We need a base station for the cold-seep group: a lander that sinks to the seabed by itself, runs instruments there, and floats back up when the ship calls it. It is rated for 2,000 m and proof tested at 25 MPa, in water down to 2 °C, standing on a bed of shells. They want 1 MWh on board, charged from the ship at 220 V DC. It has to feed three experiments that a crewed submersible plugs in, look around the bow with a 2 kg camera, and take at least six separate water samples. It also has to push a temperature probe at least 150 mm into the bed with 2 kN. It must come home even if its main power is dead and one acoustic unit fails.

On the ship it gets a space 6 m by 3.2 m, with 4 m of headroom. The crane takes 15 t. The riggers use a four-leg sling at 60° to the deck with 8.5 t shackles, and want a factor of 2.5 against yield on the lift. Reckon on half a g sideways while it stands on deck, and on people climbing over it.

We'll build about one a year. Try to keep it under 4 million euros, bought equipment included. Most of that will go into cells and sensors, so our own work has to stay simple. We're a metal fabrication and machining shop. There is no money for moulds or dies for a single unit, and any plate too big for our router table has to have its edges finished by hand.

The designer's answer:

**What has to float, and what has to sink**

Energy sets the size. I split 1 MWh into eight modules of 125 kWh, about 500 kg each. With their boxes and oil they weigh about 5 t, and that has to float home. My first weight budget is 11.9 t.

I look at the batteries first. Dry pressure housings would have to enclose about 2.5 m³. At 25 MPa and a wall stress of 197 MPa, the cylinders alone weigh 2 × 25/197 × 2.5 m³ × 4,510 kg/m³, or about 2.9 t, before any end caps. Pressure-tolerant cells in oil need only a box that bears 0.35 bar, so the boxes are welded from 6 mm sheet. This choice does the most for the price.

For the frame I compare steel with titanium grade 2. Frames, wedges and decks come to about 1.5 t in titanium. The same sections in steel weigh 1.1 t more. They then need 1.1 t/(1,025 − 530 kg/m³), or 2.2 m³, of extra foam, which weighs another 1.2 t. My itemised weight is about 13.2 t with oil, so steel would take it to about 15.5 t, over the crane's limit. I use titanium in plain square tube and plate, sawn, bent, drilled, laser-cut and TIG welded, with no moulds. The deck is wider than our router table, so its edges are broken by hand before it is welded in.

The foam is bought as 13 coated blocks, 8.6 m³ in all, which lift about 8.6 × 495 = 4.3 t. Hung along the sides, 4 m long and 2 m high, it would add about 1.1 m and make the station 3.6 m wide. It goes on top instead, with one block between the rear batteries. That keeps the weight low and the lift high. Stacking the batteries in two layers would shorten the frame but add 1.1 m of height, and the headroom rules that out.

**Two weldments, and the lift through them**

The keel, deck and middle tier form the main frame. The cage for the foam is a second weldment on ten bolted legs, so the batteries can go in from above. Two large weldments never match exactly. The upper flanges therefore have 30 mm holes for M20 bolts, with heavy washers to bridge them.

The sling load comes down a post at x = 1,220 and goes on through a leg at 1,130. Allowing for 14 t with every tube full of water, each corner carries 34 kN. If the sling beam takes all of this alone, it sees 34 kN × 90 mm = 3.1 kN·m. In 80 mm tube with an 8 mm wall that is 70 MPa, or 175 with the factor of 2.5, against a yield of 275. A 4 mm wall would reach about 279 and leave no margin. Every closed tube has holes low and high, so it floods, vents and drains.

**Letting go of the ballast**

The ballast is a steel slab of 1,300 × 650 × 200 mm, about 1,325 kg. If I hung it straight from two acoustic releases, both would have to open. Instead, both releases carry one bar, and ropes from the middle of the bar hold up the tails of two ballast hooks. When either release opens, its end of the bar falls 360 mm and the middle falls 180. By my estimate the hooks let go at about 120.

The lever also spares the releases: 6.5 kN × 60/320 is 1.2 kN a rope, against a rating of 2,500 kg for each release. As the hook tilts, the eye's near edge bears 50 mm beside the hook's axle and 56 below it, so it slides off even at a friction of 0.8. The releases have their own batteries and need nothing from the station.

Two 45 mm guide pins hold the slab on deck. At half a g each takes 3.3 kN on an arm of about 358 mm, which is 130 MPa.

**One drive for four jobs**

Camera pan, camera tilt, sample selector and probe lift all need slow, strong motion in sea water. I design one oil-filled drive, 80 mm across, and build it four times. Its motor gives 0.23 N·m. Through 100:1 at 70% that is 16 N·m.

- Tilt: 2 kg acting 76 mm from the axis needs 1.5 N·m.
- Selector: eight seals pressed with 27 N at a radius of 95 mm need 4.1 N·m, even at a friction of 0.2.
- Lift: the same drive with 50:1 gearing turns a Tr20x4 screw. The current limit holds it to 4.8 N·m, about 2.4 kN at the nut and an estimated 2.2 kN at the probe. The output bearing takes 3.3 kN. The screw locks itself, so there is no brake.

The probe stands 305 mm behind the two uprights. A screw between the uprights would put the full 305 mm arm on the guides. I place it 235 mm behind them, so only 70 mm is left. The acetal bushes guide over 198 mm, and the carriage jams only above a friction of 198/(2 × 235) = 0.42.

The selector and its manifold are turned from acetal, with one flushing port and seven cartridges, each with a sample bag on top.

**Oil, electronics and cables**

A moulded bladder would need a mould for two pieces. Each half of the battery oil gets a spring-loaded piston in a bought phenolic tube instead. It moves 560 mm, which is 23 litres, and keeps the oil 0.12 to 0.29 bar above the sea. Cold shrinks its seal, which by my estimate still has 14% of squeeze at 2 °C. That is to be tested.

Only the electronics that need air go into pressure housings, two turned tubes of 220 mm. At the seal seats, where the bore is 190 mm, the hoop stress at proof is 2 × 25 × 110²/(110² − 95²) = 197 MPa.

The 220 V bus is converted to 48, 24 and 12 V. A small standby battery lets the station start from a dead bus. Trunk cables run up the posts in cleats. The camera's leads lie in a slack coil round the pan drive, and the probe's lead has a free loop for the stroke.

**Building and servicing it**

The main frame is welded and painted first, then takes pads, housings, compensators, batteries and the foam block between them. The selector and lift follow, then the cage, the other foam blocks from above, and the bolted lifting lugs. Harness and oil come next. The station is weighed wet and trimmed with 14 kg weights. The ballast is hung last, with lock pins behind the hooks until the launch. Each battery box has its rim welded to a short neck and machined before it joins the walls, so the last seam lies well below the seal face.

**Check against the brief**

- Size: met. It is about 5,280 mm long from the lower floodlight to the rear leg flanges, 2,820 wide over the shelf and 3,635 high over the beacons, against 6,000, 3,200 and 4,000.
- Mass: about 13.2 t with oil by the itemised estimate, above my first budget but under 15 t. To be weighed.
- Sinking and floating: to be tested when it is weighed wet. I estimate 690 kg of weight on the bed with the ballast, and 470 kg of lift without it.
- Lift: 175 MPa with the factor in the sling beam, if all four legs pull alike. Each then pulls 34/sin 60° = 39 kN, about 4 t, on its 8.5 t shackle. If two opposite legs took everything, the beam would reach 350 against 275. It must be made stronger, or the sling must even out its legs. To be proved by a test lift.
- Half a g on deck: met on paper, when lashed. The ballast's guide pins reach 130 MPa against 275. The pads end 775 mm from the middle and I estimate the centre of gravity at 1,750 mm up, so the loose station would tip at 775/1,750 = 0.44 g. Four eyes on the keel therefore take lashings, led outward at 45° as seen from above. Half a g pushes with 65 kN. Without any friction the rear lashing of a side takes 35 kN of that, and 21° down to the deck its pull is 35/(cos 45° × cos 21°) = 53 kN. I estimate 160 MPa in the keel beam under its eye, against 275. The two lashings of a side also pull down with about 27 kN, at least 1.4 m from the far pads' edge. That is 38 kN·m, where 13 would stop the tipping. The ship still has to say where its deck rings lie. The other fastenings are to be tested.
- People climbing on it: not met yet. A 100 kg rigger in the middle of a roof beam causes 50 MPa against 275. The guard rail is to be tested. It stands only about 400 mm over the shelf, though, and the roof, 3.3 m up, has none, so neither stops a fall. The shelf is 270 mm deep at the front and 160 at the sides, so rails 1.1 m high would leave no room for a person between them and the cage. On the roof they would reach 4.4 m, over the ship's 4 m of headroom. Both places need anchor points for harnesses instead, with lines too short for a fall over the edge. Their places and seats have to be worked out: the 12 kN that an anchor is proved with would cause about 600 MPa in the middle of a roof beam, and a climber must be able to clip on before he leaves the ladder. The model below still lacks these anchor points, and I won't release it without them.
- 2,000 m: away from their screw holes the housing tubes reach 197 MPa at proof, against a yield of 275. The stress at the holes has to be worked out, and then the complete housings are to be tested. I also have to show that 23 litres a compensator cover the oil's shrinkage at 20 MPa and 2 °C.
- Energy and charging: met, with 8 × 125 kWh and a 220 V socket on each junction box. At 20 A a socket, a full charge takes 1,000/(2 × 0.22 × 20) = 114 hours; the ship has yet to say whether it has that long.
- Experiments: met, with three wet-mate sockets facing outward. They share 576 W at 48 V; the group still has to name its demand.
- Camera: the drives meet it, with ±170° pan and ±90° tilt at 2 kg. The slack leads are to be tried at both ends of travel.
- Samples: met on paper, with seven. The cartridges are filters, which keep their catch but would let the water go, so each has a sample bag on its outlet. They stand 73 mm apart, which leaves room for bags in tubes of 66 mm. At 62 mm inside and 170 mm long, each holds 0.5 litres of filtered water. The computer reads the flowmeter and stops the pump before a bag is full. The filling is to be tested.
- Probe: 210 mm into a level bed, met. The 2 kN is to be tested. If a shell stops the tip before the bed holds it, the probe buckles at about π² × 105,000 × 12,800/(4 × 1,135²) = 2.6 kN. That is too close to the drive's 2.2, so it needs a stiffer tube. I estimate that the bow would lift at about 3 kN.
- Recall: either release is enough on paper. Each is to be tried alone. Both still depend on one bar and on both hooks.
- Price: not costed. Cells, foam and sensors must be quoted before release. Oil-filled batteries, stock sections, one common drive and no moulds serve it.

Some weak spots stay open. Changing a battery means taking the cage off, which the group has to agree to. The pads suit shells, not soft mud. The compensator spring comes closer to solid at its top stop than the standard advises, so it needs fewer coils or more room. The drives' boards may overheat in long runs in warm air on deck, so I must work out a time limit. Two trunk cables pass very close to cut edges and need watching when they are laid, and edge guards that aren't in the model yet.

design.py (build123d, millimetres) builds the pieces and their assembly, and ends with product, the parts list, where each made piece names the folder of its shop programs. Part 1 of 5:

FILE: design.py
"""Deep-sea seabed base station: a welded titanium lander with eight batteries, floats, drop ballast and an instrument bay."""

from collections import defaultdict
from functools import partial
from itertools import combinations
from math import cos, hypot, radians, sin, tan

from build123d import *

# The station is rated for 2000 m (20 MPa) and proved at 25 MPa

SIDES = (-1, 1)
THIN, PLATE, DECK_PLATE, STOUT, LUG, THICK = 3, 4, 8, 10, 12, 20
EDGE_BREAK, HAND_HOLE = 0.3, 88  # plates that a hand meets are chamfered round their outline and their larger openings

# Square tubes, by their side
HEAVY, MAIN, CAGE, BRACE, LIGHT = 100, 80, 60, 40, 30
WALL = {HEAVY: 4, MAIN: 4, CAGE: 3, BRACE: 3, LIGHT: 3}
SLING_WALL, POST_WALL, ROOF_WALL = 8, 6, 5  # the lifting path: sling beams and legs, lifting posts, roof rails
FLOOD_HOLE, FLOOD_FROM_END, POST_FLOOD, BRACE_FLOOD = 10, 130, 20, 35  # every closed tube drains at its bottom and vents at its top
KEEL_FLOOD, HOOK_BEAM_FLOOD, ROOF_FLOOD = 460, 50, 250  # these holes lie clear of the plates that are welded to their tubes

# Main frame
LENGTH, HALF_WIDTH, KEEL_HALF, BAY = 3960, 1250, 800, 900
MID = LENGTH / 2
KEEL_Z, DECK_Z, TOP_Z, CAGE_Z, ROOF_Z = 80, 850, 2180, 2500, 3310  # keel's underside; tops of deck, middle tier, cage floor, cage
KEEL_TOP, UNDER_DECK, UNDER_TOP, UNDER_CAGE, UNDER_ROOF = KEEL_Z + HEAVY, DECK_Z - MAIN, TOP_Z - MAIN, CAGE_Z - MAIN, ROOF_Z - CAGE
KEEL_X, EDGE_X, POST_X, INNER_POST_X = KEEL_HALF - HEAVY / 2, HALF_WIDTH - MAIN / 2, 1130, 660
END_Y, SEAT_Y, POST_Y, WAIST_Y = MAIN / 2, 400, 1160, 1500  # cross beams of the front half; the rear mirrors them
GUARD_Z, DIAGONAL_RISE = (1200, 1755), 24
FRONT_GUARD_Z = (1275, GUARD_Z[1])
FLANGE, FLANGE_BOLT, FLANGE_HOLE = (120, 220), 78, 30  # the holes take up 5 each way between the two weldments
FLANGE_WASHER = (21, 44, 8)  # DIN 7349: bore, outside, thickness; it bridges the wide hole
LEG = (UNDER_CAGE - TOP_Z) / 2 - THICK
TAB, TAB_HOLE = (60, 44), 35
LASHING, LASHING_HOLE, LASHING_Y, LASHING_X = (55, 88, 70), (28, 36), -730, 642  # half width, seat, reach; for a 6.5 t shackle; front pair on the rails, rear pair on the last beam
PAD, PAD_X, PAD_Y, PAD_SCREWS, PAD_FLOOR = (420, 400, 70), 565, (-700, 1300, 3760), (200, 160), 28
FENDER, FENDER_X, FENDER_Y, FENDER_SCREWS, FENDER_FLOOR = (300, 90, 98), 1220, (250, 2750), 180, 28
DOUBLER = (220, 60)  # spreads a load, or takes a thread, that a tube's wall can't
CLEAT, CLEAT_Z, CLEAT_GROOVE, CLEAT_X, CLEAT_CABLE_X, CLEAT_SCREW_X = (40, 100, 22), [995 + 250 * k for k in range(5)], 12, 12, -8, 10
TRUNK_CLEAT, TRUNK_CHANNEL, TRUNK_SCREW, TRUNK_SHIFT = (116, 40, CLEAT[2]), 80, 48, 75  # five leads side by side
BUNDLE_CLIP, LEAD_CLIP, CLIP_BAND, CLIP_TAB, CLIP_WIDTH, CLIP_REACH = 18, 8, 1.5, 3, 12, 8  # P-clips
ANODE, ANODE_Z, ANODE_FLOOR = (50, 200, 40), 450, 13
TRIM, TRIM_X, TRIM_Y, TRIM_STACK = (400, 90, 50), 300, HEAVY / 2 + 12, 3  # 14 kg each, taken off or added when the station is weighed wet
SOCKET_PANEL, SOCKET_Y, SOCKET_Z, SOCKET_SCREWS, CTD_Z = 140, 2000, (990, 1125, 1270), 80, 2000

# Wedges
WEDGE_LENGTH, WEDGE_FOOT_Z, WEDGE_KNEE_Z, WEDGE_SLOPE = WAIST_Y + MAIN / 2, 105, 635, 58
WEDGE_TOE_X = HALF_WIDTH - (WEDGE_KNEE_Z - WEDGE_FOOT_Z) / tan(radians(WEDGE_SLOPE))
WEDGE_EDGE = [(KEEL_HALF, WEDGE_FOOT_Z), (WEDGE_TOE_X, WEDGE_FOOT_Z), (HALF_WIDTH, WEDGE_KNEE_Z), (HALF_WIDTH, UNDER_DECK)]
WEDGE_SHELL, WEDGE_BEND, WEDGE_BAR, WEDGE_TAB_Z = (WEDGE_LENGTH - 3 * PLATE) / 2, 8, 50, 150
WEDGE_SHIM = 4  # play at each end of a wedge, shimmed to suit
WEDGE_SEAT_Y = WEDGE_LENGTH / 2 - PLATE - WEDGE_SHIM - LUG / 2
WEDGE_BOLTS = [(x, UNDER_DECK - WEDGE_BAR / 2 - 3) for x in (835, 1025, 1215)]
WEDGE_HOLES = [*WEDGE_BOLTS, (KEEL_HALF + TAB_HOLE, WEDGE_TAB_Z)]
PANEL_HALF, PANEL_Z, PANEL_TAB_Z, PANEL_Y = 715, (215, 715), (265, 665), 6
PANEL_BOLTS = [(s * (KEEL_HALF - MAIN - TAB_HOLE), z) for s in SIDES for z in PANEL_TAB_Z]

# Front bay and instrument deck
BAY_RAIL_Z, BAY_MID_POST_Y, GUSSET = 720, -200, 50
TRAY_Z = BAY_RAIL_Z + HEAVY
FLOOR_Z = TRAY_Z + CAGE + DECK_PLATE
AISLE_HALF = 280
INTAKE, PARKING, COMPASS, TURBIDITY_X, SWITCH_X = (175, -520), (-680, -700), (-610, -800), 600, -250
DECK_HOLE = (TURBIDITY_X, -650)
STAND_X, STAND_Y, STAND_HEIGHT = (395, 740), -390, 262
PUMP, FLOWMETER, FIXATIVE, FIXATIVE_SCREWS = (630, 1110), (470, 1110), (550, 975), 200  # x, z
DOSING_VALVE, DOSING_PORTS, DOSING_BARB, DRIVE_OIL = (290, INTAKE[1]), (95, 131, 60), 42, (510, -200)  # heights of the sea, outlet and fixative ports

# Cage, floats and shelf
BOW_X, BOW_Y, BOW_LEG = 810, -530, 200  # centre of the rounded corners; straight ends of the bows
BOW_R = HALF_WIDTH - BOW_X
FRONT_Y, CAGE_X = BOW_Y - BOW_R, HALF_WIDTH - CAGE / 2
GAP_Y, BOW_TAB_AT = 1590, 30
CAGE_POST_Y = (BOW_Y + CAGE / 2, GAP_Y, LENGTH - POST_Y, LENGTH - CAGE / 2)
FLOAT_BEAM_Y = (-450, END_Y, 770, WAIST_Y, LENGTH - WAIST_Y, 3190, LENGTH - END_Y)
FRONT_V, REAR_V, V_SPREAD = (315, 43), (3365, 31), 40  # foot and lean of the V braces
FLOAT_PLAY, FLOAT_HEIGHT, NOSE_HEIGHT, FLOAT_EDGE, FLOAT_HOLE = 5, 750, 580, 12, 24
FLOAT_X, FLOAT_SPLIT_X, FLOAT_SPLIT_Y = HALF_WIDTH - CAGE - FLOAT_PLAY, 760, -150
FLOAT_FRONT, FLOAT_GAP = FRONT_Y + CAGE + FLOAT_PLAY, GAP_Y - CAGE / 2 - FLOAT_PLAY
AFT_FLOAT = (585, FLOAT_GAP - CAGE - FLOAT_PLAY)
GAP_FLOAT, GAP_FLOAT_X, GAP_FLOAT_Y, GAP_STUD = (750, 300), 645, 200, 240  # on both sides of the connecting bar
CORNER_STUD_X, CENTRE_STUD_X, AFT_FLOAT_X, STUD_PROUD = 970, 450, (295, 885), 23
STUD_THREAD = STUD_PROUD + 10
FOAM, AISLE_FLOAT, AISLE_FLOAT_Y, AISLE_ROD = 0.53, (640, 1360, 1400), LENGTH - (END_Y + WAIST_Y) / 2, 1440
# Each lug stands over a lifting post, a sling beam, a leg and a post of the main frame, all in one cross plane. Hanging with every tube full of water
# (14 t), no member sees more than 68 MPa: 170 at the offshore factor of 2.5, against a yield of 275.
LUG_Y = (POST_Y, LENGTH - WAIST_Y)  # evenly before and behind the centre of gravity
FLOOR_RAILS = list(zip((BOW_Y + BOW_LEG, *(y + MAIN / 2 for y in LUG_Y)), (*(y - MAIN / 2 for y in LUG_Y), LENGTH)))  # they butt on the sling beams
LUG_SEAT, LUG_PLATE, LUG_BOLT, LUG_BASE, LUG_EYE, LIFTING_BEAM = (CAGE, 200, 25), 30, 70, 150, 60, 2 * (HALF_WIDTH - CAGE - 10)
LUG_TURN, LUG_LEAN = 28, 75  # each lug lies in the plane of its sling leg, which at 60 degrees aims at the joint of rail and post
RAIL_D, RAIL_X, RAIL_Y, RAIL_R, RAIL_Z, RAIL_END_Y = 50, 1340, -1170, 300, 2875, 0
SHELF_Z, SHELF_OVER, SHELF_RIB_X, SHELF_HOLE_X, HEAD_HOLE = 2490, 70, (-770, -250, 250), (-450, 0, 450), (-1270, -800)
LAMP_PLATE, LAMP_REACH, RAIL_PLATE, RAIL_REACH, CORNER_PLATE = (156, 330), 105, (156, 120), 35, (260, 80)
FLOOD_HIGH_X, FLOOD_LOW_X, LAMP_Y, CORNER_LAMP = -150, 720, -1110, (910, -850)
SHELF_LAMPS = [(-878, LAMP_Y), (-668, LAMP_Y), (-1330, -420)]
STRUT, STRUT_END, HANGER = (40, 4), 25, 70
LONG_STRUT, SHORT_STRUT, STRUT_Y = (1970, 22, 955), (2045, 26, 450), -45  # height of the foot, rise, span between the bolts
ROOF_PLATE, MODEM_Y, BEACON_X = 500, -150, 150

# Batteries
BOX, BOX_WALL, BOX_SHEET, BOX_BEND, RIM = (640, 450), 1110, 6, 15, 28  # the walls bear 0.35 bar; titanium bends to 2.5 thicknesses
BOX_X, BOX_Y, BOX_FEET, BOX_EAR = 680, (640, 1170), (720, 320), 60
RIM_THICK, BOX_NECK, STACK_PLAY = 14, 250, 3  # rim and neck are welded and milled as a unit 264 high, before the neck is butted to the walls
BOX_TOP = DECK_PLATE + BOX_WALL + RIM_THICK
LID_TOP, LID_SCREW_X, LID_SCREW_Y = BOX_TOP + STOUT, BOX[0] / 2 + RIM - 13, BOX[1] / 2 + RIM - 13
LID_SCREWS = [(k * LID_SCREW_X / 2, s * LID_SCREW_Y) for k in range(-2, 3) for s in SIDES] + [(s * LID_SCREW_X, k * LID_SCREW_Y / 2) for k in range(-1, 2) for s in SIDES]
LID_PLUG, LID_NIPPLE, LID_VALVE, LID_LUG_X = (-200, 0), (-200, 120), (250, 120), 278
LID_CORD, LID_GROOVE, LID_LAND = 3.53, (5, 2.7), 8  # the O-ring is squeezed 23% and fills 72% of its groove
BATTERY_RAIL = (60, WAIST_Y + MAIN / 2 - SEAT_Y)

# Compensators
COMP_X, COMP_Y, COMP_D, COMP_BORE, COMP_TUBE, COMP_SPACER, SPACER = -890, 195, 250, 230, 1005, 71, (20, 3)
COMP_PLATE, COMP_FLANGE, COMP_SPIGOT, TIE_R, TIE_AT, COMP_PORT = 320, 35, 25, 143, 65, 60
SEAT, SEAT_SCREWS, TIE_ROD = (360, 390), (300, 200), 1220
PISTON, PISTON_UP, PISTON_DOWN, PISTON_THREAD, PISTON_PLAY, SPRING_BOSS = 70, 165, 395, 24, 0.8, (174, 12)
COMP_SPRING = dict(wire=12, outer=204, active_coils=21, free_length=1210, fitted_length=COMP_TUBE - 2 * COMP_SPIGOT - PISTON_DOWN - PISTON)  # 400 to 1080 N; with the piston's weight 0.12 to 0.29 bar
# An O-ring presses a PTFE ring on the bore, which drags about 130 N. On the titanium piston it is squeezed 18%, and 14% at 2 C with cord and bore at their limits.
PISTON_CORD, GLIDE_RING, PISTON_GROOVE, PISTON_SEAL_Z = 3.53, 1.4, (4.8, 4.3), 21
BAND, BAND_PLAY, BAND_Z = (9.7, 2.5), 0.4, (9, 61)  # two guide bands in ISO 10766 grooves, with play for a tube that shrinks at depth
SPRING_BAR, SPRING_BAR_R, KEEPER_D, KEEPER_HOLE, KEEPER_UP, KEEPER_SLACK = 20, 75, 146, 22, 25, 3  # four bars guide the spring, and leave 4 diameters of it free
COVER_BORE, COVER_FLOOD, COVER_FLOOD_R, JACK_R = 44, 25, 68, 45
DRAIN, DRAINS = 12, [(80 + 15 * k, 10 * k - 34) for k in range(4)]  # angle, and height over the piston's face at its top stop; the seal stays 6 under the lowest

# Pressure housings in their saddles
CAN_X, CAN_Y, CAN_D, CAN_BORE, CAN_SEAT, CAN_LENGTH = -90, (-10, 1080), 220, 188, 190, 500
CAP_FLANGE, CAP_SPIGOT, CAP_SCREW_R, CAP_PLUG_R, CAP_RINGS = 30, 40, 103, 70, (-13.5, -27.5)
FEED_PORT = (0, 36)  # the 24 V rail has a large connector to itself
LOW_PORT, CORE_R = (0, -45), 3.2  # a ninth small port, under the chassis; the circle on which a port's cores lie
SADDLE_HALF, SADDLE_RISE, SADDLE_THICK, SADDLE_GAP, SADDLE_LEDGE, SADDLE_BOLT, SADDLE_PITCH, SADDLE_ROD = 185, 180, 60, 4, 100, 150, 360, 320
CHASSIS_WIDTH, CHASSIS_LENGTH, CHASSIS_DROP, CHASSIS_BEND, CHASSIS_SCREW = 110, 395, 33, 4, 35
CHASSIS_BAYS, BAY_SCREW = (60, 132, 212, 284, 356), 35
CRADLE_D, CRADLE_THICK, CRADLE_ROOM, CRADLE_HORN, CRADLE_SCREW = CAN_BORE - 0.5, 50, 134, 50, 20
CRADLE_X = [(a + b) / 2 for a, b in zip(CHASSIS_BAYS, CHASSIS_BAYS[1:])]
BOARD, BOARD_AT, BOARD_HOLES, STANDOFF, STANDOFF_HOLE, LAMINATE = (100, 170), 94, (90, 160), 10, 4.2, 1.6
BOARD_INLET, BUS_PLUG, HOST_PLUG, SWITCH_PLUG, CHANNELS = (4, 78), (-42, -32), (-42, -14), (-42, 64), [(40, 17 * (4 - k)) for k in range(9)]
STANDBY_PLUG, LINK_PLUG = (-42, -66), (-42, 28)
SENSOR_BOARD, SENSOR_HOLES, SENSOR_INLET, SENSOR_LINK, BRANCHES = (80, 150), (70, 140), (-30, 58), (-32, -14), [(32, 12 * (5 - k)) for k in range(11)]  # under the chassis
STANDBY, STANDBY_LENGTH, STANDBY_CLAMPS = (200, 200), 400, 280  # the standby battery lies in the aisle
JUNCTION, JUNCTION_ROOM, JUNCTION_Y, JUNCTION_Z = (256, 156, 64), (200, 100, 48), (500, 3130), 1700
JUNCTION_MOUTH, JUNCTION_LID, JUNCTION_SCREW = (*JUNCTION_ROOM[:2], 12), 15, (119, 69)  # the lid seats on the box; 0.35 bar takes 0.1 of its O-ring's 0.83 squeeze
JUNCTION_SCREWS = [(k * JUNCTION_SCREW[0] / 2, s * JUNCTION_SCREW[1]) for k in range(-2, 3) for s in SIDES] + [(s * JUNCTION_SCREW[0], 0) for s in SIDES]
JUNCTION_PLUGS, JUNCTION_MOUNT, TERMINAL_SCREW, TERMINAL_PITCH = [32 * (k - 2.5) for k in range(6)], 110, 70, 20  # four batteries, the charger, the trunk

# Oil-filled drive of pan, tilt, selector and lift; z = 0 is its face
DRIVE_D, DRIVE_BODY, DRIVE_CAP, DRIVE_BORE = 80, 125, 12, 60
DRIVE_LENGTH, DRIVER_D = DRIVE_BODY + DRIVE_CAP, DRIVE_BORE - 3
FACE_R, OUTPUT_R, CAP_R, FOOT_R, SPLINE_R, FLEX_R, DRIVER_R = 33, 19, 35, 27, 27, 8, 24  # screw circles
OUTPUT_D, OUTPUT_Z, PILOT, SEAL = 50, 16, (20, 3), (35, 47, 7)
BIG_BEARING, SMALL_BEARING = (25, 47, 12), (10, 19, 5)  # 6005 and 6800
BIG_Z = -10
BIG_END, SPLINE_Z, SPLINE = BIG_Z - 2 * BIG_BEARING[2], -60, 6.5  # strain wave set of size 17
CARRIER_Z, SMALL_Z, MOTOR_Z, CARRIER_END, DRIVER_Z, SPIGOT_Z, RING_Z = SPLINE_Z - SPLINE, -75, -88, -104, -113, -114.6, -120
SMALL_END, MOTOR, CROSS_PIN_Z, MAGNET_Z = SMALL_Z - 2 * SMALL_BEARING[2], (38, 22, 16), -57, -110.4
DRIVE_PLUG, DRIVE_NIPPLE = (-7, 0), (13, 0)
MOTOR_PLUG, SUPPLY_PLUG, PLUG_MOUTH, LEAD_LOOP_R, OIL_HOLE = (-7.5, -15.8), (8, -1), 4, 20, (-9, 16)  # both plugs are 2 high and take their leads from the side
FLEX_BORE, FLEX_BOSS, FLEX_PIN = 6, 6, 3
BASE_D, BASE_PILLAR_R, PILLAR, HEAD_PILLAR, PILLAR_TUBE = 220, 92, 74, 39, (16, 3)
BASE_CLIP = (-BASE_PILLAR_R, 0)

# Camera head, lamps
HEAD, HEAD_PAN, TILT_Z, TILT_X = (-1170, -960), -25, 75, 52
PAN_STOP_R, PAN_FINGER = 62, 7  # a screw's head meets the finger at 171 degrees
TILT_STOP_R, TILT_FINGER, TILT_FINGER_AT = 49, 8, 106  # a screw's head meets a finger at 93 degrees each way
COIL_TURNS, COIL_PITCH, BUNDLE_R = 2, 48, 4.6  # the head's three leads lie in a slack coil round the pan drive
CAMERA_LOOP = 265  # the camera's lead arches this high over the pan drive, and so follows the tilt
BRACKET, BRACKET_BEND, SUNK_HEAD = 5, 12.5, 11.2
BRACKET_LINE = [(-PAN_STOP_R - 14, OUTPUT_Z), (TILT_X + BRACKET, OUTPUT_Z), (TILT_X + BRACKET, TILT_Z + DRIVE_D / 2)]
BIG_CLAMP, SMALL_CLAMP, CLAMP_THICK, CLAMP_SLIT = (80, 112, 70, 65), (60, 82, 44, 51), 22, 7  # bore, outside, centre height, screws

# Probe lift
LIFT_Y, UPRIGHT_X, UPRIGHT, PROBE_Y, PROBE_TUBE = -825, 460, (70, 4), 305, (25, 3, 855)
SCREW_Y, RAIL_CLIP_Z = PROBE_Y - 70, (250, 520, 790)  # the screw stands close to the probe, so that its thrust hardly cocks the bushes
CARRIAGE_Z, CARRIAGE_HEIGHT, CARRIAGE, LIFT_RANGE, LEAD = 1165, 100, (530, 65), (-240, 300), 4
BUSH, BUSH_SCREW_R, NUT_SCREW_R, FOOT_SCREW, UPRIGHT_PLUG = (86, 130, 110), 58, 22, 58, 20
BUSH_TOP, BUSH_PLAY = 90, 0.8  # the bushes reach this high over the carriage, so that it can't jam, and have play to shrink at depth
SWITCH_RAIL, SWITCH_BAR, LIFT_MAGNET = (-380, 95), 20, (-380, 48)
SWITCH_Z = [CARRIAGE_Z + 32 + end - FLOOR_Z for end in LIFT_RANGE]
LIFT_STOP_Z = [CARRIAGE_Z + CARRIAGE_HEIGHT + face + end + s * 6 - FLOOR_Z - DECK_PLATE for face, end, s in zip((-BUSH[2], BUSH_TOP), LIFT_RANGE, SIDES)]  # pins that the bushes meet
LIFT_TOP, HEAD_RIB, SIDE_RIB_Y, SPINE = TOP_Z - STOUT, (840, 40), 380, (-40, SCREW_Y - 35)
STAY_X, STAY, SCREW_END, COUPLING, COUPLING_PIN, FOOT_BUSH = 465, 95, 14, 48, 32, 25
SCREW_FLOAT = 4  # the screw hangs in its drive, with its tip clear of the deck and its shoulder of the foot's bush
PROBE_FOOT = CARRIAGE_Z + CARRIAGE_HEIGHT + STOUT - PROBE_TUBE[2]

# Sample selector
SELECTOR, VALVE_D, VALVE_ROTOR, VALVE_TOP, MANIFOLD, PORT_R, PORTS, VALVE_SCREW_R = (270, -280), 256, 220, 40, 48, 95, 8, 120
VALVE_GAP, VALVE_BORE, VALVE_PASSAGE_Z, CARTRIDGE_THREAD = 1, 4, 29, 20
CARTRIDGE_TOP, SAMPLE_BAG = 118, (66, 2, 182)  # a bag's tube: outside, wall, height; it holds 0.5 l
VALVE_FLOOD_R, VALVE_FLOODS = 70, 4  # the rotor's chamber floods and drains through its floor
VALVE_SEAL, VALVE_POCKET, VALVE_CORD, VALVE_RING_Z = (12, 8), 16, 1.5, 4.5  # a sprung PTFE seal in every port
VALVE_LEAD_IN, VALVE_LEAD_ANGLE, VALVE_LEAD_R = 1.5, 20, 0.5  # ISO 3601-2 lead-in with rounded edges: the mouth is 13.1 across, the O-ring on its seal 12.6
VALVE_SPRING = dict(wire=1.2, outer=10, active_coils=3, free_length=12, fitted_length=VALVE_POCKET + VALVE_GAP - VALVE_SEAL[1])  # 27 N, and 18 if the rotor stands 1 low
VALVE_STOP_R, VALVE_STOP_AT, VALVE_RANGE = 90, 157.5, (-15, 330)  # two screw heads meet at -16 and 331 degrees

RELEASE_X, RELEASE_D, RELEASE_SCREWS, RELEASE_SHIFT, RELEASE_OPEN = 1125, 120, (110, 200), 32, 45
RELEASE_Z = ROOF_Z + STOUT
BAR_Z, BAR_HEIGHT, BAR_THICK, BAR_DROP, BAR_LIFT, BAR_HALF, BAR_WINDOW = 2575, 90, 15, 360, 6, 1158, (28, 42, 65)
RELEASE_ARM, FORK_X, FORK, FORK_TOP, FORK_PLAY, BAR_PIN, ROPE_EYE = 36, 1096, 130, 2690, 2, 10, 12  # the bar reaches 68 into a fork, and 28 when it lies tilted
BAR_EYE, RIGGING, RIGGING_JAW = (25, 20), 250, (16, 26)
RELEASE_PIVOT = (-RELEASE_ARM, BAR_Z + BAR_WINDOW[2] + RELEASE_ARM)
HOOK_X, HOOK_Z, HOOK_OPEN, HOOK_SLACK, HOOK_HUB, HOOK_TAIL, HOOK_ARM = 600, 700, 35, 3, 32, 320, 20
HOOK_KNEE, HOOK_RISE = 90, 35  # the tail is cranked, so that it swings down clear of the eye
HOOK_TOE, HOOK_SHANK, EYE_X, EYE_BAR = (73, -56, 35), 36, 60, 25  # the eye bears 50 beside the axle and 56 under it, so it slides off up to a friction of 0.8
AXLE, AXLE_BUSH, AXLE_THREAD, CHEEK_GAP, HOOK_BUSH_LENGTH, BUMPER, BUMPER_AT = 20, 25, 22, 23, 22, 12, 50
LOCK_PIN, LOCK_HOLE, LOCK_THREAD, LOCK_AT, LOCK_STOWED = 12, 12.2, 18, (-HOOK_HUB - 7, -70), (-40, 28)  # on deck a pin stands behind each hook's shank
BALLAST, BALLAST_Z, BALLAST_LIFT, GUIDE, GUIDE_PIN, GUIDE_HOLE = (1300, 650, 200), 200, 5, 230, (45, 21, 60), 25  # room for rust and for the welder's tolerance
BALLAST_TOP = BALLAST_Z + BALLAST[2]

# Threads: pitch and clearance hole; 12.7 and 19.05 are the 1/2-20 and 3/4-16 UNF of bulkhead connectors
PITCH = {2.5: 0.45, 3: 0.5, 4: 0.7, 5: 0.8, 6: 1, 8: 1.25, 10: 1.5, 12: 1.75, 12.7: 1.27, 16: 2, 19.05: 1.5875, 20: 2.5}
CLEAR = {2.5: 2.9, 3: 3.4, 4: 4.5, 5: 5.5, 6: 6.6, 8: 9, 10: 11, 12: 13.5, 16: 17.5, 20: 22}
PLUG, FEED_PLUG, PLUG_THREAD, LONG_PLUG_THREAD, NIPPLE_THREAD = 12.7, 19.05, 13, 25.4, 16
GROMMET = (60, 70, 80)  # bore, hole, flange
WASHER = {5: (5.3, 10, 1), 6: (6.4, 12, 1.6), 8: (8.4, 16, 1.6), 10: (10.5, 20, 2)}  # bore, outside, thickness
LOW, HIGH = (Align.CENTER, Align.CENTER, Align.MIN), (Align.CENTER, Align.CENTER, Align.MAX)


# ---------------------------------------------------------------- features that many pieces share

def polar(r, angle):
    return r * cos(radians(angle)), r * sin(radians(angle))


def circle_of(r, count, start=0):
    return [polar(r, start + k * 360 / count) for k in range(count)]


def corners(width, depth, x=0, y=0):
    return [(x + a * width / 2, y + b * depth / 2) for a in SIDES for b in SIDES]


def pair(offset):
    return [(s * offset, 0) for s in SIDES]


def top(z):
    return Plane.XY.offset(z)


def under(z):
    return Plane((0, 0, z), x_dir=(-1, 0, 0), z_dir=(0, 0, -1))


def core(d):
    """The stock drill for a thread."""
    return round(d - PITCH[d] + 0.001, 1) if d > 3 else round(d - PITCH[d], 2)


def holes(plane, points, d, depth, point=False):
    """Holes from a face into the piece being built; a blind one ends in the drill's point."""
    with Locations(plane), Locations(*points):
        Cylinder(d / 2, depth, align=HIGH, mode=Mode.SUBTRACT)
        if point:
            with Locations((0, 0, -depth)):
                Cone(0, d / 2, d / 2 / tan(radians(59)), align=HIGH, mode=Mode.SUBTRACT)


def tapped(plane, points, d, depth):
    """Blind threads, drilled three pitches deeper."""
    holes(plane, points, core(d), depth + round(3 * PITCH[d]), point=True)
    holes(plane, points, d, depth)


def square_section(side, wall, plane):
    with BuildSketch(plane) as section:
        RectangleRounded(side, side, 2 * wall)
        RectangleRounded(side - 2 * wall, side - 2 * wall, wall, mode=Mode.SUBTRACT)
    return section.sketch


def tube(side, length, mitre=0, drilled=None, flood=FLOOD_FROM_END, stagger=0, wall=None):
    """Square tube along z. Its flood holes are in the -y wall; drilled = (d, [(x, z), ...]) goes through the +y wall."""
    wall = wall or WALL[side]
    with BuildPart() as part:
        extrude(square_section(side, wall, top(-side)), amount=length + 2 * side)
        slant = (-sin(radians(mitre)), 0, cos(radians(mitre)))
        split(bisect_by=Plane((0, 0, 0), z_dir=slant), keep=Keep.TOP)
        split(bisect_by=Plane((0, 0, length), z_dir=slant), keep=Keep.BOTTOM)
        floods = [(-stagger, flood), (stagger, length - flood)] if length > 3 * flood else [(0, length / 2)]
        holes(Plane.XZ.offset(side / 2), floods, FLOOD_HOLE, wall)
        if drilled:
            holes(Plane.XZ.offset(wall - side / 2), drilled[1], drilled[0], wall)
    return part.part


def level_tube(side, length, flood=FLOOD_FROM_END, vents=None):
    """A level tube whose ends are welded shut: flood holes below, vents above."""
    return tube(side, length, drilled=(FLOOD_HOLE, vents or [(0, flood), (0, length - flood)]), flood=flood)


def upright_tube(side, length, wall=None):
    """A post: its drain and its vent lie just clear of the welds."""
    return tube(side, length, flood=POST_FLOOD, wall=wall)


def round_tube(d, wall, length, cross=()):
    """Round tube along z; cross = [(d, z), ...] are drilled through both walls along y."""
    with BuildPart() as part:
        Cylinder(d / 2, length, align=LOW)
        Hole(d / 2 - wall)
        for size, z in cross:
            holes(Plane.XZ.offset(d / 2), [(0, z)], size, d)
    return part.part


def open_wires(face):
    """The outline of a plate's face, and its openings that a hand passes."""
    return [face.outer_wire(), *(w for w in face.inner_wires() if w.bounding_box().size.X > HAND_HOLE)]


def break_edges(part):
    """Chamfers them on both faces of the plate being built."""
    chamfer([edge for face in part.faces().filter_by(Plane.XY) for wire in open_wires(face) for edge in wire.edges()], EDGE_BREAK)


def plate(outline, thickness, *bores, r=0, broken=False):
    """A flat piece on z = 0, from a polygon or a (width, depth); bores = (d, points)."""
    with BuildPart() as part:
        with BuildSketch() as sketch:
            Polygon(*outline, align=None) if isinstance(outline, list) else Rectangle(*outline)
            if r:
                fillet(sketch.vertices(), r)
            for d, points in bores:
                with Locations(*points):
                    Circle(d / 2, mode=Mode.SUBTRACT)
        extrude(amount=thickness)
        if broken:
            break_edges(part)
    return part.part


def spin(profile):
    """Revolves (radius, z) corners about z, into the piece being built."""
    with BuildSketch(Plane.XZ) as section:
        Polygon(*profile, align=None)
    revolve(section.sketch, Axis.Z)


def turned(profile):
    with BuildPart() as part:
        spin(profile)
    return part.part


def steps(start, *lands):
    """The profile of a solid of cylinders (d, to z), from start upward."""
    profile, z = [(0, start)], start
    for d, end in lands:
        profile += [(d / 2, z), (d / 2, end)]
        z = end
    return profile + [(0, z)]


def ring(bore, d, z0, z1):
    return [(bore / 2, z0), (d / 2, z0), (d / 2, z1), (bore / 2, z1)]


def groove(r, root, z, width):
    """Four corners of a groove about z, in rising order."""
    return [(r, z - width / 2), (root, z - width / 2), (root, z + width / 2), (r, z + width / 2)]


def inset(line, by):
    """A polyline moved to its left."""
    points = [Vector(p) for p in line]
    normals = [Vector(a.Y - b.Y, b.X - a.X).normalized() for a, b in zip(points, points[1:])]
    return [tuple(p + (m + n) * by / (1 + m.dot(n)))[:2] for p, m, n in zip(points, normals[:1] + normals, normals + normals[-1:])]


def fold(line, thickness, radius, width):
    """Sheet whose outside follows a line that turns left, width along z about 0, into the piece being built."""
    inner = inset(line, thickness)
    with BuildSketch() as section:
        with BuildLine():
            FilletPolyline(*line, radius=radius + thickness)
            FilletPolyline(*inner, radius=radius)
            Line(line[0], inner[0])
            Line(line[-1], inner[-1])
        make_face()
    extrude(section.sketch, amount=width / 2, both=True)


def u_path(x, y, r, end_y):
    """A U round the front: legs at +-x from end_y, its back at y."""
    with BuildLine() as path:
        FilletPolyline((-x, end_y), (-x, y), (x, y), (x, end_y), radius=r)
    return path.wire()


# ---------------------------------------------------------------- main frame

def make_keel_rail():
    return tube(HEAVY, LENGTH + BAY, flood=KEEL_FLOOD)


def make_keel_beam():
    length = 2 * (KEEL_HALF - HEAVY)
    return level_tube(HEAVY, length, flood=KEEL_FLOOD, vents=[(0, FLOOD_FROM_END), (0, length - FLOOD_FROM_END)])


def make_keel_post():
    return upright_tube(MAIN, UNDER_DECK - KEEL_TOP)


def make_cross_beam():  # its vents lie under the joints between the floats
    half = HALF_WIDTH - MAIN
    return level_tube(MAIN, 2 * half, vents=[(0, half + k * (FLOAT_SPLIT_X - FLOAT_PLAY / 2)) for k in (-1, 0, 1)])


def make_post():
    return upright_tube(MAIN, UNDER_TOP - DECK_Z)


def make_cleat_strip():
    half, z0, z1 = CLEAT[0] / 2, CLEAT_Z[0] - CLEAT[1] / 2, CLEAT_Z[-1] + CLEAT[1] / 2
    return plate([(-half, z0), (half, z0), (half, z1), (-half, z1)], DECK_PLATE, (6, [(CLEAT_SCREW_X, z) for z in CLEAT_Z]), r=3)


def make_doubler():
    return plate(DOUBLER, LUG, r=5)


def make_fender_seat():
    return plate(DOUBLER, LUG, (8, pair(FENDER_SCREWS / 2)), r=5)


def make_lashing_eye():  # lies on a keel tube, x pointing outward from the tube's face
    half, seat, reach = LASHING
    d, x = LASHING_HOLE
    return plate([(-seat, -half), (0, -half), (reach, -half / 2), (reach, half / 2), (0, half), (-seat, half)], THICK, (d, [(x, 0)]), r=10)


def make_side_rail():
    return tube(MAIN, LENGTH)


def make_top_beam():
    return level_tube(MAIN, 2 * POST_X - MAIN)


def make_leg():
    return upright_tube(MAIN, LEG, SLING_WALL)


def make_lower_flange():
    return plate(FLANGE, THICK, (20, [(0, s * FLANGE_BOLT) for s in SIDES]), r=10)


def make_upper_flange():
    return plate(FLANGE, THICK, (FLANGE_HOLE, [(0, s * FLANGE_BOLT) for s in SIDES]), r=10)


def make_side_guard():
    return level_tube(LIGHT, POST_Y - END_Y - MAIN)


def make_diagonal():
    return tube(LIGHT, (POST_Y - END_Y - MAIN) / cos(radians(DIAGONAL_RISE)), mitre=DIAGONAL_RISE, flood=BRACE_FLOOD)


def make_front_guard():
    return level_tube(LIGHT, POST_X - INNER_POST_X - MAIN)


def make_battery_rail():
    feet = [(0, y + s * BOX_FEET[1] / 2 - SEAT_Y - BATTERY_RAIL[1] / 2) for y in BOX_Y for s in SIDES]
    return plate(BATTERY_RAIL, THICK, (12, feet), r=5)


def make_pad_plate():
    return plate(PAD[:2], STOUT, (10, corners(*PAD_SCREWS)), (110, [(0, 0)]), r=20)


def make_pad():
    with BuildPart() as part:
        with BuildSketch():
            RectangleRounded(*PAD[:2], 20)
        extrude(amount=PAD[2])
        holes(top(PAD[2]), corners(*PAD_SCREWS), CLEAR[10], PAD[2])
        holes(top(PAD[2]), corners(*PAD_SCREWS), 24, PAD[2] - PAD_FLOOR)
    return part.part


FENDER_HOLES, FENDER_SINK = [(s * FENDER_SCREWS / 2, FENDER_X - EDGE_X) for s in SIDES], 20


def make_fender():
    with BuildPart() as part:
        Box(*FENDER, align=LOW)
        holes(top(FENDER[2]), FENDER_HOLES, CLEAR[8], FENDER[2])
        holes(top(FENDER[2]), FENDER_HOLES, FENDER_SINK, FENDER[2] - FENDER_FLOOR)
    return part.part


def make_cleat():
    with BuildPart() as part:
        with BuildSketch():
            RectangleRounded(*CLEAT[:2], 3)
        extrude(amount=CLEAT[2])
        with Locations((CLEAT_CABLE_X, 0, CLEAT[2])):
            Box(CLEAT_GROOVE, CLEAT[1], CLEAT_GROOVE, align=HIGH, mode=Mode.SUBTRACT)
        holes(top(CLEAT[2]), [(CLEAT_SCREW_X, 0)], CLEAR[6], CLEAT[2])
    return part.part


def make_cleat_pad():
    return plate(TRUNK_CLEAT[:2], DECK_PLATE, (6, pair(TRUNK_SCREW)), r=3)


def make_trunk_cleat():
    with BuildPart() as part:
        with BuildSketch():
            RectangleRounded(*TRUNK_CLEAT[:2], 3)
        extrude(amount=TRUNK_CLEAT[2])
        with Locations((0, 0, TRUNK_CLEAT[2])):
            Box(TRUNK_CHANNEL, TRUNK_CLEAT[1], CLEAT_GROOVE, align=HIGH, mode=Mode.SUBTRACT)
        holes(top(TRUNK_CLEAT[2]), pair(TRUNK_SCREW), CLEAR[6], TRUNK_CLEAT[2])
    return part.part


def make_trim_weight():
    return plate(TRIM[:2], TRIM[2], (CLEAR[8], pair(FENDER_SCREWS / 2)), r=10)


def make_tab():
    return plate([(0, -TAB[1] / 2), (TAB[0], -TAB[1] / 2), (TAB[0], TAB[1] / 2), (0, TAB[1] / 2)], LUG, (10, [(TAB_HOLE, 0)]), r=2)


def make_wedge_bar():
    x0, x1, z = KEEL_HALF + 10, HALF_WIDTH - 12, UNDER_DECK
    return plate([(x0, z - WEDGE_BAR), (x1, z - WEDGE_BAR), (x1, z), (x0, z)], LUG, (10, WEDGE_BOLTS), r=2)


def make_wedge_end():
    return plate([*WEDGE_EDGE, (KEEL_HALF, UNDER_DECK)], PLATE, (CLEAR[10], WEDGE_HOLES), r=2, broken=True)


def make_wedge_bulkhead():  # its four small holes hold it on the end plates' fixture
    return plate([*WEDGE_EDGE, (KEEL_HALF, UNDER_DECK)], PLATE, (220, [(1000, 580)]), (90, [(895, 280)]), (CLEAR[10], WEDGE_HOLES), r=2, broken=True)


WEDGE_LINE = inset(WEDGE_EDGE, THIN)


def make_wedge_shell():
    with BuildPart() as part:
        fold(WEDGE_LINE, THIN, WEDGE_BEND, WEDGE_SHELL)
    return part.part


def make_keel_panel():
    outline = [(-PANEL_HALF, PANEL_Z[0]), (PANEL_HALF, PANEL_Z[0]), (PANEL_HALF, PANEL_Z[1]), (-PANEL_HALF, PANEL_Z[1])]
    return plate(outline, PLATE, (CLEAR[10], PANEL_BOLTS), r=10, broken=True)


def make_socket_panel():
    half, height = SOCKET_PANEL / 2, UNDER_TOP + MAIN / 2 - DECK_Z
    sockets = [(0, z - DECK_Z) for z in SOCKET_Z]
    screws = [(s * SOCKET_SCREWS / 2, z) for _, z in sockets for s in SIDES]
    clamp = [(s * BIG_CLAMP[3], CTD_Z - DECK_Z) for s in SIDES]
    return plate([(-half, 0), (half, 0), (half, height), (-half, height)], DECK_PLATE, (42, sockets), (8, screws), (6, clamp), r=2, broken=True)


def make_junction_plate():
    return plate((JUNCTION[0] + 20, JUNCTION[1]), DECK_PLATE, (CLEAR[6], pair(JUNCTION_MOUNT)), r=10)


# ---------------------------------------------------------------- front bay

def make_bay_post():
    return upright_tube(HEAVY, BAY_RAIL_Z - KEEL_TOP)


def make_bay_side_post():
    return upright_tube(CAGE, BAY_RAIL_Z - KEEL_TOP)


def make_bay_front_rail():
    return tube(HEAVY, 2 * KEEL_HALF)


def make_bay_side_rail():  # left or right, one of its vents lies beside the tray
    length = BAY - HEAVY
    return level_tube(HEAVY, length, vents=[(s * HEAVY / 4, length / 2) for s in SIDES])


def make_gusset():
    return plate([(0, 0), (0, -GUSSET), (6, -GUSSET), (GUSSET, -6), (GUSSET, 0)], DECK_PLATE)


def make_tray_beam():
    return tube(CAGE, 2 * KEEL_HALF)


def make_tray_side():  # covered above and below, it has one hole high and one low in its side
    return tube(CAGE, BAY - 2 * CAGE, stagger=CAGE / 2 - 12)


def make_deck_bearer():
    return tube(LIGHT, 2 * AISLE_HALF - 40)


def around(centre, points):
    return [(centre[0] + x, centre[1] + y) for x, y in points]


def make_deck():
    right = [(KEEL_HALF - 8, 8 - BAY), (KEEL_HALF - 8, -8), (AISLE_HALF, -8), (AISLE_HALF, WAIST_Y + MAIN / 2)]
    feet = [p for s in SIDES for p in around((s * UPRIGHT_X, LIFT_Y), pair(FOOT_SCREW))]
    drains = [(x, y) for x in (-560, -370) for y in (-560, -370, -180)] + [(x, y) for x in (-170, 170) for y in (560, 720)] + [(-190, -660), (340, -650), (600, -200)]
    return plate([*right, *((-x, y) for x, y in right[::-1])], DECK_PLATE,
                 (8, feet + around(SELECTOR, circle_of(BASE_PILLAR_R, 3, 90)) + around(PARKING, pair(SOCKET_SCREWS / 2))),
                 (5, around((0, LIFT_Y + SCREW_Y), pair(NUT_SCREW_R))), (6, around(DRIVE_OIL, [(0, s * BIG_CLAMP[3]) for s in SIDES]) + corners(2 * BIG_CLAMP[3], STANDBY_CLAMPS, *STANDBY)),
                 (CLEAR[16], [INTAKE]), (CLEAR[10], [COMPASS, DOSING_VALVE]), (GROMMET[1], [DECK_HOLE]),
                 (CLEAR[8], around((0, LIFT_Y), [SWITCH_RAIL])), (36, [(0, LIFT_Y + PROBE_Y)]), (42, [PARKING]), (60, [SELECTOR]), (110, drains), r=12, broken=True)


def make_riser():
    length = 2 * SADDLE_HALF
    return tube(HEAVY, length, drilled=(CLEAR[10], [(0, length / 2 + s * SADDLE_BOLT) for s in SIDES]))


def make_float_bearer():
    length = 2 * SADDLE_HALF
    return tube(HEAVY, length, drilled=(CLEAR[12], [(0, length / 2 + s * SADDLE_BOLT) for s in SIDES]))


def make_instrument_stand():
    (x0, x1), z0 = STAND_X, FLOOR_Z
    clamps = around(PUMP, pair(BIG_CLAMP[3])) + around(FLOWMETER, pair(SMALL_CLAMP[3]))
    return plate([(x0, z0), (x1, z0), (x1, z0 + STAND_HEIGHT), (x0, z0 + STAND_HEIGHT)], DECK_PLATE, (6, clamps), (CLEAR[8], around(FIXATIVE, pair(FIXATIVE_SCREWS / 2))), r=4)


def make_lamp_plate():
    half, reach = LAMP_PLATE[0] / 2, LAMP_PLATE[1] / 2
    right = [(half, -reach), (half, -30), (45, 60), (45, reach)]
    return plate([*right, *((-x, y) for x, y in right[::-1])], DECK_PLATE, (6, [(s * BIG_CLAMP[3], -LAMP_REACH) for s in SIDES]), r=12)


def make_rail_plate():
    return plate(RAIL_PLATE, DECK_PLATE, (6, [(s * BIG_CLAMP[3], RAIL_REACH) for s in SIDES]), r=12)


def make_corner_plate():
    return plate(CORNER_PLATE, DECK_PLATE, (6, around((CORNER_PLATE[0] / 2 - 80, 0), pair(BIG_CLAMP[3]))), r=12)


# ---------------------------------------------------------------- cage, shelf and floats

def bow(side):
    """A U of square tube that rounds both front corners, its outside on the cage's outline."""
    path = u_path(HALF_WIDTH - side / 2, FRONT_Y + side / 2, BOW_R - side / 2, BOW_Y + BOW_LEG)
    with BuildPart() as part:
        sweep(square_section(side, WALL[side], Plane(path @ 0, x_dir=(1, 0, 0), z_dir=path % 0)), path)
        holes(top(side / 2), [(s * BOW_X / 2, FRONT_Y + side / 2) for s in SIDES], FLOOD_HOLE, side)
    return part.part


def make_floor_bow():
    return bow(MAIN)


def make_roof_bow():
    return bow(CAGE)


def floor_rail(start, end):
    return level_tube(MAIN, end - start)


def make_floor_rail():
    return floor_rail(*FLOOR_RAILS[0])


def make_middle_floor_rail():
    return floor_rail(*FLOOR_RAILS[1])


def make_rear_floor_rail():
    return floor_rail(*FLOOR_RAILS[2])


def make_sling_beam():  # runs through to the cage's sides, so that lifting post and leg are both welded to its thick wall; its ends stay open
    return tube(MAIN, 2 * HALF_WIDTH, flood=KEEL_FLOOD, wall=SLING_WALL)


def make_lifting_post():
    return upright_tube(CAGE, UNDER_ROOF - CAGE_Z, POST_WALL)


def make_roof_rail():
    return tube(CAGE, LENGTH - BOW_Y - BOW_LEG, wall=ROOF_WALL)


def make_roof_beam():
    return level_tube(CAGE, 2 * (HALF_WIDTH - CAGE), flood=ROOF_FLOOD)


def make_cage_post():
    return upright_tube(CAGE, UNDER_ROOF - CAGE_Z)


def make_front_brace():
    return tube(BRACE, (UNDER_ROOF - CAGE_Z) / cos(radians(FRONT_V[1])), mitre=FRONT_V[1], flood=BRACE_FLOOD)


def make_rear_brace():
    return tube(BRACE, (UNDER_ROOF - CAGE_Z) / cos(radians(REAR_V[1])), mitre=REAR_V[1], flood=BRACE_FLOOD)


LUG_BOLTS = [(0, s * LUG_BOLT) for s in SIDES]


def make_lug_seat():
    return plate(LUG_SEAT[:2], LUG_SEAT[2], (20, LUG_BOLTS), r=5)


def make_lug_plate():  # x points inboard, y toward the other pair of lugs
    half, (reach, aside) = LUG_SEAT[1] / 2, polar(LUG_LEAN + LUG_BASE / 2 + 30, LUG_TURN)
    return plate([(-CAGE / 2, -half), (CAGE / 2, -half), (reach, -CAGE / 2 - 10), (reach, aside + 20), (-CAGE / 2, aside + 20)], LUG_PLATE, (CLEAR[20], LUG_BOLTS), r=10)


def make_lifting_beam():  # takes the inward pull of a pair of sling legs
    return tube(CAGE, LIFTING_BEAM)


def make_lifting_lug():  # for an 8.5 t shackle
    with BuildPart() as part:
        with BuildSketch():
            Trapezoid(LUG_BASE, LUG_EYE, 68, align=(Align.CENTER, Align.MIN))
            with Locations((0, LUG_EYE)):
                Circle(52)
                Circle(20, mode=Mode.SUBTRACT)
        extrude(amount=THICK)
    return part.part


def make_release_plate():
    half, inner, outer = MID - GAP_Y + CAGE / 2 - 10, -95, HALF_WIDTH - RELEASE_X - 10
    with BuildPart() as part:
        with BuildSketch() as sketch:
            Polygon((inner, -half), (15, -half), (outer, -120), (outer, 120), (15, half), (inner, half), align=None)
            fillet(sketch.vertices(), 10)
            with Locations((0, -RELEASE_SHIFT / 2)):
                SlotCenterToCenter(RELEASE_SHIFT, RELEASE_D + 4, rotation=90, mode=Mode.SUBTRACT)
        extrude(amount=STOUT)
        holes(top(STOUT), corners(*RELEASE_SCREWS), 8, STOUT)
        break_edges(part)
    return part.part


def make_roof_plate():
    depth = 2 * (MID - GAP_Y) + CAGE - 20
    return plate((ROOF_PLATE, depth), STOUT, (CLEAR[16], [(0, MODEM_Y)]), (CLEAR[12], [(s * BEACON_X, -MODEM_Y) for s in SIDES]), (90, [(0, 20)]), r=15, broken=True)

FLOAT_STUD, NOSE_STUD = ([(0, 0), (5.5, 0), (6, 0.5), (6, h + STUD_PROUD - 1), (5, h + STUD_PROUD), (0, h + STUD_PROUD)] for h in (FLOAT_HEIGHT, NOSE_HEIGHT))


def make_float_stud():
    return turned(FLOAT_STUD)


def make_nose_stud():
    return turned(NOSE_STUD)


SHELF_HOLES = [HEAD, HEAD_HOLE, *((x, (FRONT_Y + RAIL_Y - SHELF_OVER) / 2) for x in SHELF_HOLE_X)]


def make_shelf():
    out_x, out_y, end = RAIL_X + SHELF_OVER, RAIL_Y - SHELF_OVER, BOW_Y + BOW_LEG - 10
    with BuildPart() as part:
        with BuildSketch():
            with BuildLine():
                add(u_path(out_x, out_y, RAIL_R + SHELF_OVER, end))
                add(u_path(HALF_WIDTH, FRONT_Y, BOW_R, end))
                for s in SIDES:
                    Line((s * out_x, end), (s * HALF_WIDTH, end))
            make_face()
            with Locations((FLOOD_LOW_X, out_y)):
                RectangleRounded(LAMP_PLATE[0] + 20, 2 * (FRONT_Y - out_y - 35), 15, mode=Mode.SUBTRACT)
        extrude(amount=DECK_PLATE)
        face = top(DECK_PLATE)
        holes(face, [p for lamp in SHELF_LAMPS for p in around(lamp, pair(BIG_CLAMP[3]))], 6, DECK_PLATE)
        holes(face, around(HEAD, circle_of(BASE_PILLAR_R, 3, 90 + HEAD_PAN)), 8, DECK_PLATE)
        holes(face, SHELF_HOLES, GROMMET[1], DECK_PLATE)
        break_edges(part)
    return part.part


def make_shelf_rib():
    reach = FRONT_Y - RAIL_Y + 30
    return plate([(0, 0), (0, -50), (20, -50), (reach, -12), (reach, 0)], DECK_PLATE)


def make_guard_rail():  # its ends are deburred and stay open, so that it floods
    path = u_path(RAIL_X, RAIL_Y, RAIL_R, RAIL_END_Y)
    with BuildPart() as part:
        with BuildSketch(Plane(path @ 0, z_dir=path % 0)):
            Circle(RAIL_D / 2)
            Circle(RAIL_D / 2 - THIN, mode=Mode.SUBTRACT)
        sweep(path=path)
    return part.part


def rail_bracket(reach):
    with BuildPart() as part:
        with BuildSketch():
            Polygon((0, -40), (reach - 6, -RAIL_D / 2 - 6), (reach - 6, RAIL_D / 2 + 6), (0, 40), align=None)
            with Locations((reach, 0)):
                Circle(RAIL_D / 2, mode=Mode.SUBTRACT)
        extrude(amount=DECK_PLATE)
    return part.part


def make_side_bracket():
    return rail_bracket(RAIL_X - HALF_WIDTH)


def make_front_bracket():
    return rail_bracket(FRONT_Y - RAIL_Y)


def strut_head(strut):
    """Where a strut's upper bolt lies: y, z."""
    foot, rise, span = strut
    return STRUT_Y - span * cos(radians(rise)), foot + span * sin(radians(rise))


def strut(span):
    side, wall = STRUT
    with BuildPart() as part:
        with BuildSketch():
            Polygon((0, 0), (side, 0), (side, wall), (wall, wall), (wall, side), (0, side), align=None)
        extrude(amount=span + 2 * STRUT_END)
        holes(Plane.XZ, [(side / 2 + wall / 2, STRUT_END + k * span) for k in (0, 1)], CLEAR[12], wall)
    return part.part


def make_long_strut():
    return strut(LONG_STRUT[2])


def make_short_strut():
    return strut(SHORT_STRUT[2])


def make_strut_foot():
    z0, z1 = LONG_STRUT[0] - 35, SHORT_STRUT[0] + 35
    return plate([(0, z0), (0, z1), (STRUT_Y - 30, z1), (STRUT_Y - 30, z0)][::-1], LUG, (12, [(STRUT_Y, s[0]) for s in (LONG_STRUT, SHORT_STRUT)]), r=3)


def hanger(strut):
    drop = UNDER_CAGE - strut_head(strut)[1]
    return plate([(-HANGER / 2, drop), (-HANGER / 2, -30), (HANGER / 2, -30), (HANGER / 2, drop)], LUG, (12, [(0, 0)]), r=3)


def make_front_hanger():
    return hanger(LONG_STRUT)


def make_rear_hanger():
    return hanger(SHORT_STRUT)


def float_block(x, y, height, studs, corner=0):
    """A block of coated syntactic foam between x and y limits; corner rounds its front edge at +x."""
    with BuildPart() as part:
        with BuildSketch() as plan:
            with Locations((sum(x) / 2, sum(y) / 2)):
                Rectangle(x[1] - x[0], y[1] - y[0])
            if corner:
                fillet(plan.vertices().group_by(Axis.Y)[0].sort_by(Axis.X)[-1], corner)
        extrude(amount=height)
        fillet([e for e in part.edges() if not corner or e.center().Z in (0, height) or e.center().X < x[0] + 1 or e.center().Y > y[1] - 1], FLOAT_EDGE)
        holes(top(height), studs, FLOAT_HOLE, height)
    return part.part


CORNER_STUDS = [(CORNER_STUD_X, y) for y in (FLOAT_BEAM_Y[0], FLOAT_BEAM_Y[3])]
NOSE_STUDS = [(s * CENTRE_STUD_X, y) for s in SIDES for y in FLOAT_BEAM_Y[:1]]
CENTRE_STUDS = [(s * CENTRE_STUD_X, y) for s in SIDES for y in FLOAT_BEAM_Y[1:4]]
AFT_STUDS = [(0, y) for y in FLOAT_BEAM_Y[4:6]]
AISLE_RODS = [(s * SADDLE_BOLT, LENGTH - y) for s in SIDES for y in (SEAT_Y, POST_Y)]
CENTRE_FLOAT_X = (FLOAT_PLAY - FLOAT_SPLIT_X, FLOAT_SPLIT_X - FLOAT_PLAY)


def make_corner_float():
    return float_block((FLOAT_SPLIT_X, FLOAT_X), (FLOAT_FRONT, FLOAT_GAP), FLOAT_HEIGHT, CORNER_STUDS, corner=FLOAT_X - BOW_X)


def make_nose_float():
    return float_block(CENTRE_FLOAT_X, (FLOAT_FRONT, FLOAT_SPLIT_Y - FLOAT_PLAY), NOSE_HEIGHT, NOSE_STUDS)


def make_centre_float():
    return float_block(CENTRE_FLOAT_X, (FLOAT_SPLIT_Y, FLOAT_GAP), FLOAT_HEIGHT, CENTRE_STUDS)


def make_aft_float():
    return float_block((-AFT_FLOAT[0] / 2, AFT_FLOAT[0] / 2), (LENGTH - FLOAT_GAP, LENGTH - FLOAT_GAP + AFT_FLOAT[1]), FLOAT_HEIGHT, AFT_STUDS)


def make_gap_float():
    return float_block(*((-size / 2, size / 2) for size in GAP_FLOAT), FLOAT_HEIGHT, pair(GAP_STUD))


def make_aisle_float():  # between the rear batteries: it makes up the lift and levels the trim
    width, length, height = AISLE_FLOAT
    return float_block((-width / 2, width / 2), (AISLE_FLOAT_Y - length / 2, AISLE_FLOAT_Y + length / 2), height, AISLE_RODS)


# ---------------------------------------------------------------- batteries

BOX_LINE = [(0, -BOX[1] / 2), (BOX[0] / 2, -BOX[1] / 2), (BOX[0] / 2, BOX[1] / 2), (0, BOX[1] / 2)]
NECK_LINE = [(BOX[0] / 2, 0), (BOX[0] / 2, BOX[1] / 2), (-BOX[0] / 2, BOX[1] / 2), (-BOX[0] / 2, 0)]  # its seams lie a quarter turn from the walls'
LID, BOX_ROOM = (BOX[0] + 2 * RIM, BOX[1] + 2 * RIM), (BOX[0] - 2 * BOX_SHEET, BOX[1] - 2 * BOX_SHEET, BOX_BEND)


def make_box_base():
    return plate((BOX[0] + 2 * BOX_EAR, BOX[1] + 16), DECK_PLATE, (CLEAR[12], corners(*BOX_FEET)), r=12, broken=True)


def make_box_wall():
    with BuildPart() as part:
        fold(BOX_LINE, BOX_SHEET, BOX_BEND, BOX_WALL - BOX_NECK)
    return part.part


def make_box_neck():
    with BuildPart() as part:
        fold(NECK_LINE, BOX_SHEET, BOX_BEND, BOX_NECK)
    return part.part


def lid_seal_path(room, land=LID_LAND):
    """The line of a lid's seal round an opening (width, depth, corner radius)."""
    return RectangleRounded(room[0] + 2 * land, room[1] + 2 * land, room[2] + land).wire()


def lid_groove(room, z):
    """The O-ring's groove in the face at z, into the piece being built."""
    with BuildSketch(top(z)) as band:
        for land, mode in ((LID_LAND + LID_GROOVE[0] / 2, Mode.ADD), (LID_LAND - LID_GROOVE[0] / 2, Mode.SUBTRACT)):
            RectangleRounded(room[0] + 2 * land, room[1] + 2 * land, room[2] + land, mode=mode)
    extrude(band.sketch, amount=-LID_GROOVE[1], mode=Mode.SUBTRACT)


def lid_o_ring(room):
    """The pressure is inside, so the ring lies against its groove's outer wall."""
    path = lid_seal_path(room, LID_LAND + (LID_GROOVE[0] - LID_CORD) / 2)
    with BuildPart() as part:
        with BuildSketch(Plane(path @ 0, z_dir=path % 0)):
            Circle(LID_CORD / 2)
        sweep(path=path)
    return part.part


def make_box_rim():
    with BuildPart() as part:
        with BuildSketch():
            RectangleRounded(*LID, 12)
            RectangleRounded(*BOX_ROOM, mode=Mode.SUBTRACT)
        extrude(amount=RIM_THICK)
        holes(top(RIM_THICK), LID_SCREWS, 8, RIM_THICK)
        lid_groove(BOX_ROOM, RIM_THICK)
    return part.part


def make_box_o_ring():
    return lid_o_ring(BOX_ROOM)


def make_box_lid():
    return plate(LID, STOUT, (CLEAR[8], LID_SCREWS), (PLUG, [LID_PLUG]), (8, [LID_NIPPLE, LID_VALVE]), r=12)


def make_box_lug():  # for a 1 t shackle; two lift the 620 kg battery
    return plate([(-35, 0), (35, 0), (20, 52), (-20, 52)], LUG, (16, [(0, 30)]), r=3)


def make_cell_stack():  # trays of cells between rubber corner buffers with tapered feet; fuse, contactor, monitor and two lifting eyes on top
    width, depth, height, trays = BOX_ROOM[0] - 2 * STACK_PLAY, BOX_ROOM[1] - 2 * STACK_PLAY, BOX_TOP - DECK_PLATE, 7
    with BuildPart() as part:
        Box(width - 20, depth - 20, height - 60, align=LOW)
        with Locations(*((0, 0, 20 + k * 148) for k in range(trays))):
            Box(width - 8, depth - 60, 130, align=LOW)
        with Locations(*corners(width - 40, depth - 40)):
            Cone(8, 20, 40, align=LOW)
            with Locations((0, 0, 40)):
                Cylinder(20, height - 50, align=LOW)
                Cylinder(12, height - 40, align=LOW)
        with Locations((40, 0, height - 60)):
            Box(300, 220, 45, align=LOW)
        with Locations(*((0, s * 160, height - 42) for s in SIDES)):
            Torus(21, 6, rotation=(0, 90, 0))
    return part.part


# ---------------------------------------------------------------- compensators

def make_compensator_seat():
    return plate(SEAT, LUG, (10, corners(*SEAT_SCREWS)), (170, [(0, 0)]), r=10)


def make_compensator_foot():
    return plate((SEAT[0] - 10, SEAT[1] - 70), LUG, (CLEAR[10], corners(*SEAT_SCREWS)), (12, circle_of(TIE_R, 4, TIE_AT)), (170, [(0, 0)]), r=10)


def make_compensator_spacer():
    return round_tube(*SPACER, COMP_SPACER)
